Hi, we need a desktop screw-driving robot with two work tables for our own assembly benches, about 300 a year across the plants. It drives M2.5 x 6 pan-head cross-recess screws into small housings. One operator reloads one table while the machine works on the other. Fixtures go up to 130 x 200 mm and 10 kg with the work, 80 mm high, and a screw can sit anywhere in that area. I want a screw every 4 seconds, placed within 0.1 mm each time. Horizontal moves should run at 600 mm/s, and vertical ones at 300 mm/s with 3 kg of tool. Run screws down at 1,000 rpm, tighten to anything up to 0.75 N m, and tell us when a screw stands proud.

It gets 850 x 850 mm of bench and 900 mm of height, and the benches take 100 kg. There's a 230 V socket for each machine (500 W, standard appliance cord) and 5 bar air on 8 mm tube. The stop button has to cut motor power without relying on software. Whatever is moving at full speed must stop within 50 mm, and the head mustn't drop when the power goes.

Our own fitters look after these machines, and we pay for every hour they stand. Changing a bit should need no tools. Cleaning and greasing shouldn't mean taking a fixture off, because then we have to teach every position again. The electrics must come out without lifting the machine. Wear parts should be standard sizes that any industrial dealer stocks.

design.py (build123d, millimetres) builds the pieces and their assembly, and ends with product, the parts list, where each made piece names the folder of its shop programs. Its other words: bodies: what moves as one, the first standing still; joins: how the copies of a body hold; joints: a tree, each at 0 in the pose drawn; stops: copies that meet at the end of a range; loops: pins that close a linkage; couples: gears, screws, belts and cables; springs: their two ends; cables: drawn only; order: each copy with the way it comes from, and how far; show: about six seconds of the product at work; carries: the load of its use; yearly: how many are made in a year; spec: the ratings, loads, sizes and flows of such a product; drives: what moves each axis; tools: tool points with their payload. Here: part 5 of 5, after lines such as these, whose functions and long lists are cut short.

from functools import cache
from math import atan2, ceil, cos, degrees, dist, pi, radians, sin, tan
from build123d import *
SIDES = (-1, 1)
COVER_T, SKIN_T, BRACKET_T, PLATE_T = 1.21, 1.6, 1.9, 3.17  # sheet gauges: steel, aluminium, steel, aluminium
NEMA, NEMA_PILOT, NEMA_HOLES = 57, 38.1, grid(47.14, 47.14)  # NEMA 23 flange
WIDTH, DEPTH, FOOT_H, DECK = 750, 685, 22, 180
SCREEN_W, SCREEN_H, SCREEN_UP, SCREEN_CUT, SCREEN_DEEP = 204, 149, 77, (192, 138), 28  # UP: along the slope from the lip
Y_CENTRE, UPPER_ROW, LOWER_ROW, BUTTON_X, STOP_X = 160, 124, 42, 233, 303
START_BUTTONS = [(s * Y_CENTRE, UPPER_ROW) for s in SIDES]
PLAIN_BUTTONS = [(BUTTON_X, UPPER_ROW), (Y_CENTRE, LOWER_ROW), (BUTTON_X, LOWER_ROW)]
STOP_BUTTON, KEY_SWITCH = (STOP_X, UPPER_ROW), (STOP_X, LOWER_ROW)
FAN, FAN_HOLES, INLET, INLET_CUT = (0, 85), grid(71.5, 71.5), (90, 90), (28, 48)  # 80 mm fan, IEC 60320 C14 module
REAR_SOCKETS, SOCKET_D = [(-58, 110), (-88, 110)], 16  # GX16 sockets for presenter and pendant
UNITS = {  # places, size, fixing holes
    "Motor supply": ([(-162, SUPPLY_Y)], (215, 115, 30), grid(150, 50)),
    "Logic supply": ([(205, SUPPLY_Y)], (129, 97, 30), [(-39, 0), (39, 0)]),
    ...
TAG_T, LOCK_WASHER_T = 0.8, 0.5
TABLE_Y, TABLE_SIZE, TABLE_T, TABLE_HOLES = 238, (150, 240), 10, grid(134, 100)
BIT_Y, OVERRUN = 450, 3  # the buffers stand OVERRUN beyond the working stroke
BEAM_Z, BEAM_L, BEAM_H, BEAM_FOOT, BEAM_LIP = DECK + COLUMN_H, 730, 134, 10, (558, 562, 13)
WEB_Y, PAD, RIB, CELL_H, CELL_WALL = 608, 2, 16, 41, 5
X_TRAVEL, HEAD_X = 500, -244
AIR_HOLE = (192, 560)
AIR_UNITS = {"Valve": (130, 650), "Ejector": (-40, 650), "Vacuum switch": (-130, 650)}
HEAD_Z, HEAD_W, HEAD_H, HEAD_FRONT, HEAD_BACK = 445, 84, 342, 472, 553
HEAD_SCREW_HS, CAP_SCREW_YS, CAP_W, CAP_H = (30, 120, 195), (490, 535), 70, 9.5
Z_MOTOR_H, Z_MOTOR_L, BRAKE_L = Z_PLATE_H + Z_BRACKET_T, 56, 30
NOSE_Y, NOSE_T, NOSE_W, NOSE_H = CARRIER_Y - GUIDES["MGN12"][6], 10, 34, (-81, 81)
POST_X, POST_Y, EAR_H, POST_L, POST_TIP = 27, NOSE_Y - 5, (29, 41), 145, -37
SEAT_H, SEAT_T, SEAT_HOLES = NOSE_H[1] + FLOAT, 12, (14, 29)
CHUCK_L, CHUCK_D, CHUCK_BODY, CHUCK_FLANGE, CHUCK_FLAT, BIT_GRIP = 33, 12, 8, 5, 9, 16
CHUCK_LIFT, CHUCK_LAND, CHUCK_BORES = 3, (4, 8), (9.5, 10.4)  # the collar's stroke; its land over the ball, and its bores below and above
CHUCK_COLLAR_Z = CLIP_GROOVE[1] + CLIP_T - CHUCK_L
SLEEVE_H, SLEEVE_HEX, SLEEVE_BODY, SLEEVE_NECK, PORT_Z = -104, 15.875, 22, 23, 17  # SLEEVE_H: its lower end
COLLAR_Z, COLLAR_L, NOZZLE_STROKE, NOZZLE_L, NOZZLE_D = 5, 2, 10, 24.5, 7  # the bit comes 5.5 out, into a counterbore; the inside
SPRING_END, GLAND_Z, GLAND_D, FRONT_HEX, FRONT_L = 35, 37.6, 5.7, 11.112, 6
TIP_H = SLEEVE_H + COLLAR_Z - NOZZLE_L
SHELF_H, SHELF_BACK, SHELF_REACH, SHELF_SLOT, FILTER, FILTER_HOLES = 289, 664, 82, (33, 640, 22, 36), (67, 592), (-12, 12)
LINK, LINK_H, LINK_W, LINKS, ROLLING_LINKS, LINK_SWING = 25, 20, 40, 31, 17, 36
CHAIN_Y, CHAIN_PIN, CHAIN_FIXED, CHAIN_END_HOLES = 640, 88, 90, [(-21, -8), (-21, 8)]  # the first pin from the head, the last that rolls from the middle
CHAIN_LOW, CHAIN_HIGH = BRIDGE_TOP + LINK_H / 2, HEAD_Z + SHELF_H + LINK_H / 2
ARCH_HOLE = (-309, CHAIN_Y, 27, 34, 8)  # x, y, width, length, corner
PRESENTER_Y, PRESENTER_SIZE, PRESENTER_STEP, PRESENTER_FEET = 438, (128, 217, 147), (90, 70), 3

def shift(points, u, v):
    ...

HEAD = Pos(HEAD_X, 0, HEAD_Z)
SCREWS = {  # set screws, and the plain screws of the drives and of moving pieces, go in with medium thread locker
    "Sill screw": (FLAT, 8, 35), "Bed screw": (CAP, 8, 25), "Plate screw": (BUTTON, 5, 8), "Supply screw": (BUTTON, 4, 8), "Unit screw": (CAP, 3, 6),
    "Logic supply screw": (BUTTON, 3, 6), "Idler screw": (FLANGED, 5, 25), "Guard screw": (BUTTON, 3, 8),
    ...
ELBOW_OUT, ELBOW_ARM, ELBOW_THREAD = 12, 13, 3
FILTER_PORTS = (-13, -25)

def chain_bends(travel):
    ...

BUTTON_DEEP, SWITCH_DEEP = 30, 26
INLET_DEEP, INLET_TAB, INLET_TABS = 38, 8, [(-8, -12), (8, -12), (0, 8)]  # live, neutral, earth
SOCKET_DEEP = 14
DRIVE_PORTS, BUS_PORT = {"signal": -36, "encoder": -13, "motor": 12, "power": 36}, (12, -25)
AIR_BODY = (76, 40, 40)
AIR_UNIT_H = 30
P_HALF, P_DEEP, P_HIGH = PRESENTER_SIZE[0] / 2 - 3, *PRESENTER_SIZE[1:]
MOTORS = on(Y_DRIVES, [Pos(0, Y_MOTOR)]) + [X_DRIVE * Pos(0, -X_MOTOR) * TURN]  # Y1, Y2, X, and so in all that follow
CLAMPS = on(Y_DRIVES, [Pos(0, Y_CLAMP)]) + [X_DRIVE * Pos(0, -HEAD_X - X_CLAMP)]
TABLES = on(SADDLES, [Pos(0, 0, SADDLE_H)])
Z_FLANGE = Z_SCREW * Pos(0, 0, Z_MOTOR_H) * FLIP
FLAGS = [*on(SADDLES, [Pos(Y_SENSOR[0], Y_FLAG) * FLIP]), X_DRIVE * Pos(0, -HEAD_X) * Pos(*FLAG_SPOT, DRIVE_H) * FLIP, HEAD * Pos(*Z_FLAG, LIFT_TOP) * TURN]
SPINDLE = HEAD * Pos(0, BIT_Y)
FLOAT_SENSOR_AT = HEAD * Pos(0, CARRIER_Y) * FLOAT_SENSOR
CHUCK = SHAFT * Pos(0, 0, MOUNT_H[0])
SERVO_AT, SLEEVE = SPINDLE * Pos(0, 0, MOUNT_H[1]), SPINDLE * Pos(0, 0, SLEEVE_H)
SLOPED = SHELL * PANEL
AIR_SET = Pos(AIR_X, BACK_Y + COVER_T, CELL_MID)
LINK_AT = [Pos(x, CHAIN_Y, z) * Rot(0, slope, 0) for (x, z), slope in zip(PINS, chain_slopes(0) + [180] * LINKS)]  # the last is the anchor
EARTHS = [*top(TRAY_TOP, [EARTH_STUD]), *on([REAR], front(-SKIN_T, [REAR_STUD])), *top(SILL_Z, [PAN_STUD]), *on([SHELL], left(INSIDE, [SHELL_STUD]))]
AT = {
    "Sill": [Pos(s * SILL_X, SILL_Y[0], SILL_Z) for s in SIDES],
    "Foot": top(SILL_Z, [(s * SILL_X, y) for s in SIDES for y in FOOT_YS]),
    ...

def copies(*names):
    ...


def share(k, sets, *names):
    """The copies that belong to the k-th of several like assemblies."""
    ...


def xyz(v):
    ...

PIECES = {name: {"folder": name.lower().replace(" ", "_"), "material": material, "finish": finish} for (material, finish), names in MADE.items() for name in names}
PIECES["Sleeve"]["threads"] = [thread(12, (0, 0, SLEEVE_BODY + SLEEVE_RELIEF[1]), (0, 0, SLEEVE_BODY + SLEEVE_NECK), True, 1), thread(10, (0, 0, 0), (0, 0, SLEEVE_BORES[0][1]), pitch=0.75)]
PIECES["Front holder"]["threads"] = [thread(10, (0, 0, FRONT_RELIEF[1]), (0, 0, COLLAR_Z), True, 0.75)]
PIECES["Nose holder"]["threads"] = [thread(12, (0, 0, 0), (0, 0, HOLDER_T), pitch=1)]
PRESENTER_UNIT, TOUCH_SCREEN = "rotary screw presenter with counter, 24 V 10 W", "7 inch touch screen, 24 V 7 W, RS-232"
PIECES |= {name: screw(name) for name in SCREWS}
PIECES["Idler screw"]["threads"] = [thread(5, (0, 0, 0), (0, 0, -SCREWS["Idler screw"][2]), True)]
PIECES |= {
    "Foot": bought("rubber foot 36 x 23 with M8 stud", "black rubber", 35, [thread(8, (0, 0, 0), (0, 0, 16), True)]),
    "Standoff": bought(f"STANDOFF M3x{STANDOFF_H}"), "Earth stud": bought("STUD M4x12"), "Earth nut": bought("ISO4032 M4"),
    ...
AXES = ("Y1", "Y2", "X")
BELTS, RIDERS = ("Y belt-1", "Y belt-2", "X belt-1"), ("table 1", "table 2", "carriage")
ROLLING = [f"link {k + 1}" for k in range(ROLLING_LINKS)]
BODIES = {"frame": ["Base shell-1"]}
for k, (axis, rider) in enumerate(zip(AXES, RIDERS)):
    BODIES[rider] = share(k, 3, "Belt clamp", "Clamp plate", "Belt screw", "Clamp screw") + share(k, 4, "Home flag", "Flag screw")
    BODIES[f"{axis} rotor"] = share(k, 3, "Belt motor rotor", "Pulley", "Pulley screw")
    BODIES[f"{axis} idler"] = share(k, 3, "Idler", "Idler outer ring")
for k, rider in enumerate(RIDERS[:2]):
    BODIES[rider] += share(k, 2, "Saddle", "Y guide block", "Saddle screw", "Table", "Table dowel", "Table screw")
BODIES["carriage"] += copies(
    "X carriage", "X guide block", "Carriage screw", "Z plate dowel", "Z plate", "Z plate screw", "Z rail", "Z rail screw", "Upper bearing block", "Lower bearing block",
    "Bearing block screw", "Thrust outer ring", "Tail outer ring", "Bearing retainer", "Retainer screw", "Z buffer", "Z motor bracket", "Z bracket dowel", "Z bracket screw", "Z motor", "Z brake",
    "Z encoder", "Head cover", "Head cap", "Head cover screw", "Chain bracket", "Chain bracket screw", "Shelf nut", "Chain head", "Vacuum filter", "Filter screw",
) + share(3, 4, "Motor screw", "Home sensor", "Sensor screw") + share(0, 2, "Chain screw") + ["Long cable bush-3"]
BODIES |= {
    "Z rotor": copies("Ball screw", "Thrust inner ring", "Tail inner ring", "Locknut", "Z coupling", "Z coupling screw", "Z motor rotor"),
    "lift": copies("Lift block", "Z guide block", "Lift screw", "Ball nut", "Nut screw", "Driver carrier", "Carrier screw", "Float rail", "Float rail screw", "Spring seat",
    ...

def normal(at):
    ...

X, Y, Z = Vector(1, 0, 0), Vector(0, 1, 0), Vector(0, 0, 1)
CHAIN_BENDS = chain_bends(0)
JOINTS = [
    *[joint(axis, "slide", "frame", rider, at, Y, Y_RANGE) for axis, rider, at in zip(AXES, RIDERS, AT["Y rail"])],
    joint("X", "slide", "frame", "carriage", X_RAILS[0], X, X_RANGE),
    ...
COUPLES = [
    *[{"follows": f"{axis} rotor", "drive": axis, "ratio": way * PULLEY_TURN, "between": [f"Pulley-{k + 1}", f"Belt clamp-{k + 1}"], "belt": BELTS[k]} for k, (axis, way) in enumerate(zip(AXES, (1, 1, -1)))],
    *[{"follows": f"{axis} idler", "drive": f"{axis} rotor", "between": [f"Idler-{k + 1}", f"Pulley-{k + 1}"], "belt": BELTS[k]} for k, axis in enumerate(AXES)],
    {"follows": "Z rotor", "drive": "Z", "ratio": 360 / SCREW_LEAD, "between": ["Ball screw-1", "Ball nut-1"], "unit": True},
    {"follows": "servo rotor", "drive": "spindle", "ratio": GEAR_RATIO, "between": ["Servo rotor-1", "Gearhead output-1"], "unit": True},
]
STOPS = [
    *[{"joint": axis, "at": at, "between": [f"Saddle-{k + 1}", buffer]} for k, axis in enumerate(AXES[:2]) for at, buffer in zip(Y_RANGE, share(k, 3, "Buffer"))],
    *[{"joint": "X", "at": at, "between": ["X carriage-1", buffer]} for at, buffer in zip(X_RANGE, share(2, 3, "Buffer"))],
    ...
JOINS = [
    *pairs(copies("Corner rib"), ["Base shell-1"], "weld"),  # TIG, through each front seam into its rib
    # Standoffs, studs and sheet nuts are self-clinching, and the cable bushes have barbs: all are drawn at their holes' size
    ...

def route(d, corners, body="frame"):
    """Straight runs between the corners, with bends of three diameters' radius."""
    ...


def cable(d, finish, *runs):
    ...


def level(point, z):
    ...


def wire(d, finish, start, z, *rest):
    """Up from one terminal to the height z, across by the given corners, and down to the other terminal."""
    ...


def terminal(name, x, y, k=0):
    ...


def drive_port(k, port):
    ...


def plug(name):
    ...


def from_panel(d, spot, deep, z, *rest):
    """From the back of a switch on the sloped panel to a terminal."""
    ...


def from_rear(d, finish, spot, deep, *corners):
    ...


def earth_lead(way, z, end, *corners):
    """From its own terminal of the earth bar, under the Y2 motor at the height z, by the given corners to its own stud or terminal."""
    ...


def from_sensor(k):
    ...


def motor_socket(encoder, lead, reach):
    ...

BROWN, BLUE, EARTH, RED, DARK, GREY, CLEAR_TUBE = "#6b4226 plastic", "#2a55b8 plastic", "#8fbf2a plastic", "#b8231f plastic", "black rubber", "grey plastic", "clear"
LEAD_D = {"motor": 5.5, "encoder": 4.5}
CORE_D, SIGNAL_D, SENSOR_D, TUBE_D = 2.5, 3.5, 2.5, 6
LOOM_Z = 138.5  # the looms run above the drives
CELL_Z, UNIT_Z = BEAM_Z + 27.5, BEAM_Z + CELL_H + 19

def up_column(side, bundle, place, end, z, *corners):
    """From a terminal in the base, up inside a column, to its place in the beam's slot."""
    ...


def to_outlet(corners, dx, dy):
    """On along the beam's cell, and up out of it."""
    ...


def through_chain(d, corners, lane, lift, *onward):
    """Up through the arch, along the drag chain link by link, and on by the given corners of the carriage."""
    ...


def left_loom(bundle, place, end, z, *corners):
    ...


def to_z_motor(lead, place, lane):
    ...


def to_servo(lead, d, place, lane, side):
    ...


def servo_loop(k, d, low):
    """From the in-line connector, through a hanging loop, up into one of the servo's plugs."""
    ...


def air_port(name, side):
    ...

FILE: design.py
def air_lead(name, place, port):
    end = Vector(*AIR_UNITS[name], BEAM_Z + CELL_H + AIR_UNIT_H)
    run = to_outlet(up_column(1, 1, place, plug(port), LOOM_Z - 6, (325, 440 - 4 * place)), -5, 6 - 4 * place)
    return cable(SIGNAL_D, GREY, route(SIGNAL_D, [*run[:-1], level(run[-1], 585 + 4 * place), level(end, 585 + 4 * place), end]))


def to_x_motor(lead, place):
    socket, corner = (Vector(xyz(p)) for p in motor_socket(AT["Belt motor encoder"][2], lead, 26))
    run = to_outlet(up_column(1, 0, place, drive_port(2, lead), LOOM_Z + place), 3, 5 - 7 * place)
    return cable(LEAD_D[lead], DARK, route(LEAD_D[lead], [*run[:-1], level(run[-1], socket.Z), corner, socket]))


def to_y_motor(k, lead):
    socket, corner = motor_socket(AT["Belt motor encoder"][k], lead, 20)
    port = drive_port(k, lead)
    return cable(LEAD_D[lead], DARK, route(LEAD_D[lead], [port, level(port, LOOM_Z), level(corner, LOOM_Z), corner, socket]))


def y_home(k):
    run, end = from_sensor(k), plug(f"{AXES[k]} home")
    return cable(SENSOR_D, GREY, route(SENSOR_D, [*run[:-1], level(run[-1], LOOM_Z - 4 * k), level(end, LOOM_Z - 4 * k), end]))


def x_home():
    run, sensor = to_outlet(up_column(1, 1, 0, plug("X home"), LOOM_Z - 6, (325, 444)), -5, -7), from_sensor(2)
    return cable(SENSOR_D, GREY, route(SENSOR_D, [*run[:-1], level(run[-1], sensor[0].position.Z), sensor[2].position + X * 490, *sensor[::-1]]))


def z_home():
    sensor = from_sensor(3)
    corners = left_loom(1, 2, plug("Z home"), LOOM_Z - 6, (-325, 465))
    return cable(SENSOR_D, GREY, through_chain(SENSOR_D, corners, -13, 2, sensor[1].position.X, level(sensor[1], CHAIN_HIGH + 2), *sensor[1::-1]))


def z_brake():
    socket = Vector(xyz(Z_FLANGE * Pos(0, -NEMA / 2, -Z_MOTOR_L - 9.5)))
    corners = left_loom(0, 2, plug("brake"), LOOM_Z - 6, (-325, 490))
    return cable(SENSOR_D, GREY, through_chain(SENSOR_D, corners, -13, -2, socket.X, socket + Y * 25, socket))


def float_lead():
    """Tied to the Z motor bracket; the loop in front of the motor rolls down as Z falls."""
    x, y, low, high = HEAD_X - 34, NOSE_Y, HEAD_Z + Z_MOTOR_H + 3, HEAD_Z + SHELF_H
    lead, corners = (FLOAT_SENSOR_AT * Pos(0, -3, 3)).position, left_loom(2, 0, plug("float"), LOOM_Z - 6, (-325, 440))
    loop = [(x, y + 20, CHAIN_HIGH + 5), (x, y + 20, low), (x, y, low), (x, y, high), (lead.X, y, high), (lead.X, y, high - 20)]
    return cable(SENSOR_D, GREY, through_chain(SENSOR_D, corners, -13, 5, x, *loop), route(SENSOR_D, [lead + Z * 30, lead], "lift"))


FILTER_AT = HEAD * Pos(*FILTER, SHELF_H - PLATE_T)
FILTER_OUT, FILTER_IN = (Vector(xyz(FILTER_AT * Pos(0, y, z))) for y, z in zip((-15, 15), FILTER_PORTS))
ELBOW_MOUTH = SLEEVE * Pos(0, -SLEEVE_HEX / 2 - ELBOW_OUT, PORT_Z + ELBOW_ARM)
TUBE_LANE, TUBE_X = 11.5, HEAD_X + SHELF_SLOT[0] - 3
AIR_OUT = Vector(xyz(AIR_SET * Pos(AIR_BODY[0] / 2 + 14, 28, 12)))
TRAY_TAG, REAR_TAG, PAN_TAG, SHELL_TAG = ((at * Pos(4, 0, TAG_T)).position for at in EARTHS)
PRESENTER_LEAD = Vector(REAR_SOCKETS[0][0], DEPTH + 7, FOOT_H + REAR_SOCKETS[0][1])
TABS, TAB_DEEP = shift(INLET_TABS, *INLET), INLET_DEEP + INLET_TAB
EARTH_TAB = Vector(TABS[2][0], DEPTH - TAB_DEEP, FOOT_H + TABS[2][1])
SUPPLY_EARTHS = (terminal("Motor supply", 0, -24), terminal("Logic supply", 0, 14))
CORES = list(zip(SIDES, (BROWN, BLUE)))
MAINS = [
    *[from_rear(CORE_D, colour, tab, TAB_DEEP, (tab[0], 600, 124), level(terminal("Mains filter", 10 * s, 22), 124), terminal("Mains filter", 10 * s, 22)) for (s, colour), tab in zip(CORES, TABS)],
    *[wire(CORE_D, colour, terminal("Mains filter", 10 * s, -18), 85, terminal("Logic supply", 0, 29 + 5 * s)) for s, colour in CORES],
    *[wire(CORE_D, colour, terminal("Mains filter", 10 * s, -24), 100 + 2 * s, terminal("Contactor", 8 * s, -22)) for s, colour in CORES],
    *[wire(CORE_D, colour, terminal("Contactor", 8 * s, 22), 100 + 2 * s, terminal("Contactor", 8 * s, -22, 1)) for s, colour in CORES],
    *[wire(CORE_D, colour, terminal("Contactor", 8 * s, 22, 1), 100 + 2 * s, terminal("Motor supply", 0, -39 + 5 * s)) for s, colour in CORES],
    earth_lead(0, 62, SUPPLY_EARTHS[0], (160, 545), (160, 376), (-45, 376), xyz(SUPPLY_EARTHS[0])[:2]),
    earth_lead(1, 65, SUPPLY_EARTHS[1], (168, 552), (168, 380), xyz(SUPPLY_EARTHS[1])[:2]),
    earth_lead(2, 55, TRAY_TAG, xyz(TRAY_TAG)[:2]),
    earth_lead(3, 55, PAN_TAG, (245, 635), xyz(PAN_TAG)[:2]),
    earth_lead(4, 59, SHELL_TAG, (245, 642), (330, 642), (330, SHELL_TAG.Y), SHELL_TAG - X * 20),
    earth_lead(6, REAR_TAG.Z, REAR_TAG, REAR_TAG - Y * 25),
    earth_lead(7, 58, EARTH_TAB, (146, 626), (146, 626, EARTH_TAB.Z), EARTH_TAB - Y * 13),
]
POWER = [
    wire(3, RED, terminal("Motor supply", 0, 30), 114, terminal("Terminal strip", 7, -45)),
    wire(3, DARK, terminal("Motor supply", 0, 10), 118, terminal("Terminal strip", 7, 45)),
    *[wire(4, RED, terminal("Terminal strip", -7, 45 - 18 * k), LOOM_Z - 3, drive_port(k, "power")) for k in range(5)],
    *[wire(CORE_D, colour, terminal("Logic supply", 0, -10 + 5 * s), 120, plug("power") + Y * 2.5 * s + Z * 12) for s, colour in zip(SIDES, (RED, DARK))],
    wire(SIGNAL_D, RED, terminal("Logic supply", 0, -26), LOOM_Z - 2, terminal("Safety relay", 5, 34)),
    *[from_rear(CORE_D, colour, (FAN[0] + 12, FAN[1] + 2 * s), 25 + SKIN_T, (FAN[0] + 12, 620, 128 + 2 * s), level(end, 128 + 2 * s), end)
      for s, colour, end in zip(SIDES, (RED, DARK), (terminal("Logic supply", 0, y) for y in (-33, -39)))],
]
CONTROL = [
    from_panel(SIGNAL_D, STOP_BUTTON, 45, LOOM_Z - 2, (110, 230), terminal("Safety relay", 5, -34)),
    from_panel(SIGNAL_D, KEY_SWITCH, SWITCH_DEEP, LOOM_Z - 6, (200, 180), (116, 230), terminal("Safety relay", 5, -17)),
    from_panel(SIGNAL_D, (PLAIN_BUTTONS[0][0] + 4, UPPER_ROW), BUTTON_DEEP, LOOM_Z - 10, (122, 230), terminal("Safety relay", 5, 0)),
    *[wire(4.5, GREY, terminal("Safety relay", -5, -34 + 17 * k), LOOM_Z - 5 * k, terminal("Contactor", 0, 0, k)) for k in range(2)],
    wire(SIGNAL_D, GREY, terminal("Safety relay", -5, 0), LOOM_Z + 4, plug("safety")),
    wire(SIGNAL_D, GREY, terminal("Safety relay", -5, 17), LOOM_Z - 10, plug("brake feed")),
    *[from_panel(SIGNAL_D, spot, BUTTON_DEEP, 108, (plug(name).X, 200 + 5 * k), plug(name)) for k, (spot, name) in enumerate(zip(START_BUTTONS + PLAIN_BUTTONS, ("start 1", "start 2", "reset", "pause", "halt")))],
    from_panel(4.5, (-40, SCREEN_UP), SCREEN_DEEP, 112, plug("screen")),
    *[wire(SIGNAL_D, GREY, plug(f"{axis} drive"), LOOM_Z - 3, drive_port(k, "signal")) for k, axis in enumerate((*AXES, "Z", "spindle"))],
    wire(SIGNAL_D, GREY, plug("spindle bus"), LOOM_Z - 14, terminal("Spindle drive", *BUS_PORT)),
    *[from_rear(SIGNAL_D, GREY, spot, SOCKET_DEEP, level(plug(name), FOOT_H + spot[1]), plug(name)) for spot, name in zip(REAR_SOCKETS, ("presenter", "pendant"))],
    cable(4, DARK, route(4, [PRESENTER_LEAD, PRESENTER_LEAD + Y * 16, level(PRESENTER_LEAD + Y * 16, DECK + 35), (-40, DEPTH - 10, DECK + 35), (-40, PRESENTER_Y + P_DEEP, DECK + 35)])),
    y_home(0), y_home(1), x_home(), z_home(), float_lead(), z_brake(), air_lead("Valve", 1, "valve"), air_lead("Vacuum switch", 2, "vacuum"),
]
MOTOR_LEADS = [
    *[to_y_motor(k, lead) for k in range(2) for lead in LEAD_D],
    *[to_x_motor(lead, place) for place, lead in enumerate(LEAD_D)],
    to_z_motor("motor", 0, -4.1), to_z_motor("encoder", 1, -9.2),
    to_servo("motor", 5, 0, 5.9, 1), to_servo("encoder", 4.5, 1, 1, -1),
    servo_loop(0, 5, (78, 480, -5)), servo_loop(1, 4.5, (85, 480, 27)),
]
TUBES = [
    cable(TUBE_D, BLUE, route(TUBE_D, [AIR_OUT, AIR_OUT + X * 40, (AIR_HOLE[0] - 40, AIR_OUT.Y, UNIT_Z), (AIR_HOLE[0], AIR_OUT.Y, UNIT_Z), (AIR_HOLE[0], AIR_UNITS["Valve"][1], UNIT_Z), air_port("Valve", 1)])),
    cable(TUBE_D, BLUE, route(TUBE_D, [air_port("Valve", -1), air_port("Ejector", 1)])),
    cable(TUBE_D, CLEAR_TUBE, route(TUBE_D, [air_port("Ejector", -1), air_port("Vacuum switch", 1)])),
    cable(TUBE_D, CLEAR_TUBE, through_chain(TUBE_D, [air_port("Vacuum switch", -1), (ARCH_HOLE[0] - 2, CHAIN_Y + TUBE_LANE, UNIT_Z)], TUBE_LANE, 0, TUBE_X,
                                            (TUBE_X, CHAIN_Y + TUBE_LANE, FILTER_IN.Z), (FILTER_IN.X, CHAIN_Y + TUBE_LANE, FILTER_IN.Z), FILTER_IN)),
    # It bows forward, and so is about 140 longer than its straight way: Z draws it nearly straight.
    cable(TUBE_D, CLEAR_TUBE, route(2.5 * TUBE_D, [FILTER_OUT, FILTER_OUT - Y * 120, HEAD * Pos(57, 405, 215), HEAD * Pos(51, 405, 135)], "carriage"),
          route(TUBE_D, [HEAD * Pos(37, 461, 43), HEAD * Pos(37, 456, -6), ELBOW_MOUTH * Pos(0, 0, 32), ELBOW_MOUTH], "driver")),
]


# ---------------------------------------------------------------- order of assembly
def put(names, way=None, travel=None):
    names = copies(names) if isinstance(names, str) else names
    return [{"put": names, **({"from": xyz(way), "travel": travel} if way else {})}]


def drive_in(*names, travel=None, way=1):
    """Screws, nuts and pins go in along their own axes, all that point one way in one step."""
    steps = []
    for name in names:
        ways = {}
        for copy in copies(name) if isinstance(name, str) else name:
            piece, k = copy.rsplit("-", 1)
            ways.setdefault(tuple(normal(AT[piece][int(k) - 1])), []).append(copy)
        steps += [put(group, Vector(axis) * way, travel or SCREWS[piece][2] + 15)[0] for axis, group in ways.items()]
    return steps


def group(name, *steps):
    return [{"group": name, "steps": [step for run in steps for step in run]}]


def fit(name, way, travel, *steps):
    """Builds a group aside and puts it in."""
    return group(name, *steps) + put([f"@{name}"], way, travel)


def threaded(names):
    return [{"put": [name], "in_place": "threaded"} for name in names]


def belt_drive(k):
    def own(*names):
        return share(k, 3, *names)

    up, motor = Vector(normal(MOTORS[k])), own("Belt motor", "Belt motor rotor", "Belt motor encoder")
    pulley = put(own("Pulley"), up, 35) + drive_in(own("Pulley screw"))
    if k < 2:
        steps = fit(f"{AXES[k]} motor", up, 110, put(share(k, 2, "Motor bracket")), put(motor, -up, 35), drive_in(share(k, 4, "Motor screw"), travel=100), pulley)
        steps += drive_in(share(k, 2, "Bracket screw"))
    else:
        steps = put(motor, -up, 70) + drive_in(share(k, 4, "Motor screw"), travel=100) + pulley
    rings = [put(list(ring), up, 20) for ring in zip(own("Idler inner ring"), own("Idler outer ring"))]
    steps += fit(f"{AXES[k]} tensioner", up, 60, put(own("Tensioner")), put(own("Idler shaft"), up, 10), fit(f"{AXES[k]} idler", up, 25, put(own("Idler")), *rings),
                 drive_in(own("Idler screw")))
    steps += put(own("Tensioner washer"), up, 30) + drive_in(own("Tensioner screw"))
    steps += put([f"Long cable bush-{k + 1}" if k < 2 else "Cable bush-1"], -up, 15) + put(share(k, 4, "Home sensor"), up, 30) + drive_in(share(k, 4, "Sensor screw"))
    return steps + put(own("Belt clamp"), up, 60) + threaded([BELTS[k]]) + put(own("Clamp plate"), Plane(CLAMPS[k]).x_dir, 8) + drive_in(own("Belt screw"), travel=13) + drive_in(own("Jack screw"))


def earth_stud(k):
    inward = Vector(normal(EARTHS[k]))
    return put([f"Earth stud-{k + 1}"], -inward, 15) + [step for name in ("Earth tag", "Earth washer", "Earth nut") for step in put([f"{name}-{k + 1}"], inward, 15)]


def flag(k):
    return put(share(k, 4, "Home flag"), Vector(normal(FLAGS[k])), 20) + drive_in(share(k, 4, "Flag screw"))


PANEL_WAY = Vector(normal(SLOPED))
FRAME_STEPS = [
    put("Sill"), put("Foot", -Z, 20), put("Post", Z, 10), drive_in("Sill screw"),
    fit("bed", Z, 110, put("Bed"), put("Y rail", Z, 20), drive_in("Y rail screw"), put("Y guide block", -Y, 200),
        put(copies("Y end block")[::2], -Y, 25), put(copies("Y end block")[1::2], Z, 50), drive_in("Y end screw"), drive_in(copies("Buffer")[:4], travel=10), belt_drive(0), belt_drive(1),
        put("Y side strip", Z, 50), drive_in("Deck pillar", travel=25), put(copies("Riser", "Deck spacer"), Z, 35)),
    drive_in("Bed screw"),
    fit("shell", Z, 200, put("Base shell"), put(["Corner rib-1"], X, 20), put(["Corner rib-2"], -X, 20), earth_stud(3), put(copies("Screen", "Screen glass"), PANEL_WAY, 35), put("Screen clamp", -PANEL_WAY, 30), drive_in("Screen screw"),
        put(copies("Start button", "Start lamp"), PANEL_WAY, 35), put("Button", PANEL_WAY, 35), put(copies("Stop button", "Stop mushroom"), PANEL_WAY, 50),
        put(copies("Key switch", "Key", "Spare key"), PANEL_WAY, 35), drive_in("Button nut", "Switch nut", travel=50)),
    *[fit(f"saddle {k + 1}", Z, 50, put(share(k, 2, "Saddle")), put(share(k, 2, "Table dowel"), Z, 15), flag(k)) for k in range(2)],
    drive_in("Saddle screw", copies("Clamp screw")[:4]), put("Table", Z, 20), drive_in("Table screw"), put("Y cover", -Y, 550), drive_in("Y cover screw"),
    fit("presenter", Z, 20, put(copies(*[name for name in PIECES if PIECES[name].get("bought") == PRESENTER_UNIT])),
        fit("plinth", -Z, 30, put("Presenter plate"), put("Presenter fence", Z, 10), drive_in("Fence screw")), drive_in("Presenter screw")),
    drive_in("Presenter plate screw"),
]
BRIDGE_STEPS = [
    *[fit(f"column {k + 1}", Z, 40, put(share(k, 2, "Column")), put(share(k, 2, "Foot dowel"), -Z, 15), put(share(k, 2, "Beam dowel"), Z, 15)) for k in range(2)],
    drive_in("Column screw", travel=55), put("Beam", Z, 20), drive_in("Beam screw"), put("Jack block", -Y, 20), drive_in("Jack block screw"), belt_drive(2),
    put("X rail", -Y, 30), drive_in("X rail screw"), put("X guide block", -X, 200),
    fit("carriage", -Y, 60, put("X carriage"), put("Z plate dowel", -Y, 15), flag(2)), drive_in("Carriage screw", copies("Clamp screw")[4:]),
    *[fit(f"beam end {k + 1}", -Y, 60, put(share(k, 2, "Beam end block")), drive_in([f"Buffer-{k + 5}"], travel=12)) for k in range(2)], drive_in("Beam end screw"),
    put("Slot guard", -Y, 20), drive_in("Guard screw"),
    put(copies(*AIR_UNITS), Y, 40), drive_in("Air unit screw"), fit("arch", Z, 480, put("Arch"), put("Loom bush", -Z, 10)), drive_in("Arch screw"),
    put(copies("Left column cover", "Right column cover"), -Y, 130), drive_in("Column cover screw"), put("Beam cover", -Y, 30), drive_in("Beam cover screw"),
    fit("rear cover", Y, 50, put("Rear cover"), drive_in("Hood nut", travel=5), put(["Cable bush-2"], Y, 10)), drive_in("Rear cover screw"), put("Motor hood", Y, 50), drive_in("Hood screw"),
    put(copies("Air set", "Air bowl"), Y, 20), drive_in("Air set screw"),
]
HEAD_STEPS = [
    fit("Z unit", -Y, 30, put("Z plate"), put("Z bracket dowel", Z, 15), put("Z rail", -Y, 20), drive_in("Z rail screw"), put("Z guide block", Z, 110),
        fit("ball screw", -Y, 40, put(copies("Ball screw", "Ball nut")), fit("lift block", -Z, 190, put("Lift block"), flag(3)), drive_in("Nut screw"),
            fit("lower bearing", -Z, 20, put("Lower bearing block"), put(copies("Tail inner ring", "Tail outer ring"), -Z, 10), put(["Z buffer-1"], Z, 10)),
            fit("upper bearing", Z, 60, put("Upper bearing block"), put(["Z buffer-2"], -Z, 10)),
            *[put(list(ring), Z, 45) for ring in zip(copies("Thrust inner ring"), copies("Thrust outer ring"))],
            put("Bearing retainer", Z, 30), drive_in("Retainer screw"), put("Locknut", Z, 30), put("Z coupling", Z, 15), drive_in(["Z coupling screw-1"])),
        drive_in("Bearing block screw", "Lift screw"),  # the lift screws last, once the nut has been run through its stroke
        fit("Z bracket", Z, 20, put("Z motor bracket"), put(["Long cable bush-3"], Z, 15), put(["Home sensor-4"], -Z, 15), drive_in(share(3, 4, "Sensor screw"))), drive_in("Z bracket screw"),
        put(copies("Z motor", "Z motor rotor", "Z brake", "Z encoder"), Z, 30), drive_in(share(3, 4, "Motor screw"), travel=110), drive_in(["Z coupling screw-2"])),
    drive_in("Z plate screw"),
    fit("driver", -Y, 30, put("Driver carrier"), put("Float rail", -Y, 15), drive_in("Float rail screw"), put("Float block", -Z, 75),
        put("Float sensor", -Y, 15), drive_in("Float sensor screw"),
        fit("nose bracket", -Y, 20, put("Nose bracket"), put("Float vane", Y, 20),
            fit("mount", -Y, 20, put("Driver mount"), put(copies("Spindle inner ring", "Spindle outer ring"), -Z, 10), put("Bit holder", -Z, 25), put("Spindle coupling", Z, 30),
                drive_in(["Spindle coupling screw-1"], travel=30)), drive_in("Mount screw")),
        drive_in("Nose bracket screw"), put("Float spring", Z, 55), put("Spring seat", -Y, 30), drive_in("Seat screw"), put("Spring post", Z, 150),
        put("Post locknut", Z, 10), put("Stop nut", -Z, 70), put("Post knob", -Z, 10),
        put(copies("Gearhead", "Gearhead output", "Servo stator", "Servo rotor", "Servo encoder"), Z, 20),
        drive_in("Servo screw", travel=85), drive_in(["Spindle coupling screw-2"], travel=30), put("Chuck spring", -Z, 35), put("Bit", -Z, 20),
        put("Chuck ball", X, 10), put("Chuck collar", -Z, 115), put("Chuck clip", -Y, 15),
        fit("nose", -Z, 70, put("Sleeve"), put("Seal ring", Z, 10), put("Dry bush", Z, 10), put("Nozzle spring", -Z, 40), put("Nozzle", -Z, 15), put("Front holder", -Z, 30),
            put("Elbow", -Y, 10), put("Nose holder", Z, 25), put("Height nut", Z, 10)), drive_in("Holder screw")),
    drive_in("Carrier screw"),
    fit("chain bracket", Y, 20, put("Chain bracket"), drive_in("Shelf nut", travel=5), put("Vacuum filter", -Z, 10), drive_in("Filter screw")), drive_in("Chain bracket screw"),
    put("Chain head", Z, 10), put("Chain anchor", Z, 10), drive_in("Chain screw"), threaded(copies("Chain link")),
    put("Head cover", Z, 345), put("Head cap", Z, 15), drive_in("Head cover screw"), put(copies("Lead plug", "Lead housing", "Lead socket"), -Y, 30),
    [{"put": ["Lead tie-1"], "in_place": "tied"}],
]
CLOSING_STEPS = [
    fit("pan", -Z, 45, put("Bottom pan"), drive_in("Pan nut", travel=5), earth_stud(2)), drive_in("Pan screw", "Rim screw"),
    fit("electrics", Y, 450, put("Electrical plate"), put("Standoff", -Z, 15), earth_stud(0), put(copies(*UNITS), Z, 20),
        drive_in("Supply screw", "Logic supply screw", "Unit screw"), put("Motion card", Z, 20), drive_in("Card screw"),
        fit("rear panel", Y, 60, put("Rear panel"), drive_in("Rear panel nut", travel=5), earth_stud(1), put("Fan", -Y, 10), drive_in("Fan screw"), put("Mains inlet", Y, 50),
            drive_in("Inlet screw"), drive_in("Fan nut", "Inlet nut", "Socket", "Socket nut", travel=20)),
        drive_in("Plate screw")),
    drive_in("Rear panel screw"),
]


def traverse(start, end, **tables):
    """X moves about half a link at a time, and the drag chain rolls with it."""
    count, moves = ceil(abs(end - start) / 14), []
    for k in range(1, count + 1):
        part = k / count
        x = start + (end - start) * part
        links = {link: round(bend - rest, 3) for link, bend, rest in zip(ROLLING, chain_bends(x), CHAIN_BENDS)}
        slides = {axis: round(a + (b - a) * part, 1) for axis, (a, b) in tables.items()}
        moves.append({"move": {"X": round(x, 2), **slides, **links}, "seconds": round(abs(end - start) / count / 400, 3), "steady": True})
    return moves


def drive_screw(turns):
    return [{"move": {"Z": 82}, "seconds": 0.35}, {"move": {"Z": 94, "spindle": 360 * turns}, "seconds": 0.5}, {"move": {"Z": 0}, "seconds": 0.35}]


PICK = [{"move": {"Z": 59}, "seconds": 0.3}, {"move": {"Z": 0}, "seconds": 0.3}]
PICK_X, WORK_Y = -HEAD_X, BIT_Y - TABLE_Y
SHOW = [
    *traverse(0, PICK_X, Y1=(0, WORK_Y)), *PICK, *traverse(PICK_X, PICK_X - Y_CENTRE), *drive_screw(4),
    *traverse(PICK_X - Y_CENTRE, PICK_X, Y2=(0, WORK_Y)), *PICK, *traverse(PICK_X, PICK_X + Y_CENTRE, Y1=(WORK_Y, 0)), *drive_screw(8),
    *traverse(PICK_X + Y_CENTRE, 0, Y2=(WORK_Y, 0)),
]

product = {
    "name": "Twin-table desktop screw-driving robot",
    "yearly": 300,
    "pieces": PIECES,
    "bodies": BODIES,
    "joins": JOINS,
    "joints": JOINTS,
    "stops": STOPS,
    # Only the links that X can roll have hinges; the rest lie on the arch as part of the frame
    "loops": [{"between": [ROLLING[-1], "frame"], "at": xyz(LINK_AT[ROLLING_LINKS]), "axis": xyz(Y)}],
    "couples": COUPLES,
    "springs": [
        {"copy": "Float spring-1", "from": ["driver", xyz(HEAD * Pos(POST_X, POST_Y, EAR_H[1]))], "to": ["lift", xyz(HEAD * Pos(POST_X, POST_Y, SEAT_H))]},
        {"copy": "Nozzle spring-1", "from": ["nozzle", xyz(SLEEVE * Pos(0, 0, COLLAR_Z + COLLAR_L))], "to": ["driver", xyz(SLEEVE * Pos(0, 0, SPRING_END))]},
        {"copy": "Chuck spring-1", "from": ["collar", xyz(CHUCK * Pos(0, 0, CHUCK_COLLAR_Z + CHUCK_LAND[1]))], "to": ["bit", xyz(CHUCK * Pos(0, 0, -CHUCK_FLANGE))]},
    ],

    "drives": [
        *[{"joint": axis, "by": share(k, 3, "Belt motor", "Belt motor rotor"), "rated": 88, "peak": 125, "speed": 600} for k, axis in enumerate(AXES)],
        {"joint": "Z", "by": ["Z motor-1", "Z motor rotor-1"], "rated": 400, "peak": 670, "speed": 300, "brake": True},
        {"joint": "spindle", "by": ["Servo stator-1", "Servo rotor-1"], "rated": 0.75, "peak": 2.2, "speed": 6000},
    ],
    "tools": [
        {"on": "Driver carrier-1", "at": xyz(SPINDLE * Pos(0, 0, TIP_H)), "payload_kg": 3},
        *[{"on": table, "at": xyz(at * Pos(0, 0, TABLE_T)), "payload_kg": 10} for table, at in zip(copies("Table"), TABLES)],
    ],
    # 230 V, 5 A: inlet with switch and fuse -> mains filter -> logic supply, and through two contactors in series -> motor supply, whose soft start charges the drives.
    # Earth: inlet -> earth bar, one lead to a terminal -> the studs of plate, pan, shell and rear panel, and each supply. Sills, posts and bed are bare; their screws bond them to the pan.
    # 48 V, 7.3 A (motor supply) -> terminal strip -> four stepper drives (5.6 A peak) and the spindle drive (6 A peak).
    # 24 V, 4.5 A (logic supply) -> motion card, safety relay and fan; the card feeds screen, sensors, valve, presenter and pendant.
    # Y1, Y2: stepper drives 1 and 2; motor and encoder leads (0.75 and 0.14 mm2) stay in the base.
    # X: stepper drive 3; its leads, the X home lead, the valve's and the vacuum switch's climb the right column.
    # Z: stepper drive 4; spindle: the spindle drive. Their leads, the brake's, the Z home lead and the float sensor's climb the left column and follow the drag chain.
    # Brake: 24 V -> an instant contact of the safety relay (plug "brake feed") -> coil -> the card's switch. Either one closes it.
    # Spindle drive: the card sends each screw's torque and speeds over RS-485, and reads back torque and angle; run, done and fault have wires of their own.
    # Home sensors, float sensor, vacuum switch, start, reset, pause and halt buttons: inputs of the card. Step, direction and enable: its outputs.
    # The float sensor stops Z before the float bottoms, and so shows a screw that stands proud or misses its hole.
    # Stop button (two channels) and key switch -> safety relay. At once the brake closes and the card stops the axes: a loaded table, 12.3 kg at 600 mm/s, in 0.09 s and 25 mm.
    # After 0.2 s the relay drops both contactors, whatever the card does. The reset button's second contact starts it again, only if both mirror contacts have closed.
    # Air, 0.5 MPa: air set -> valve -> ejector -> vacuum switch -> drag chain -> filter -> the sleeve's elbow.
    # Leads end in keyed plugs, run sleeved through the bridge, are tied to both chain ends and to the plate's slots, and have 450 mm to spare for the drawer: none of this is drawn
    "cables": MAINS + POWER + CONTROL + MOTOR_LEADS + TUBES,
    "order": [step for run in FRAME_STEPS + BRIDGE_STEPS + HEAD_STEPS + CLOSING_STEPS for step in run],
    "show": SHOW,
    "carries": [{"on": [table], "newtons": 100} for table in copies("Table")],
    "spec": {
        "grams": 68000,
        "size": [WIDTH, None, HEAD_Z + HEAD_H + CAP_H],
        "volts": 230,
        "watts": 500,
        "flows": [{"of": "air", "bar": -0.6, "in": xyz(SPINDLE * Pos(0, 0, TIP_H + 4)), "out": xyz(ELBOW_MOUTH * Pos(0, 0, -10)), "bore": 2}],  # the vacuum that holds the screw
        "mates": [["Motor bracket-1", "NEMA 23"], ["Z motor bracket-1", "NEMA 23"]],
    },
}
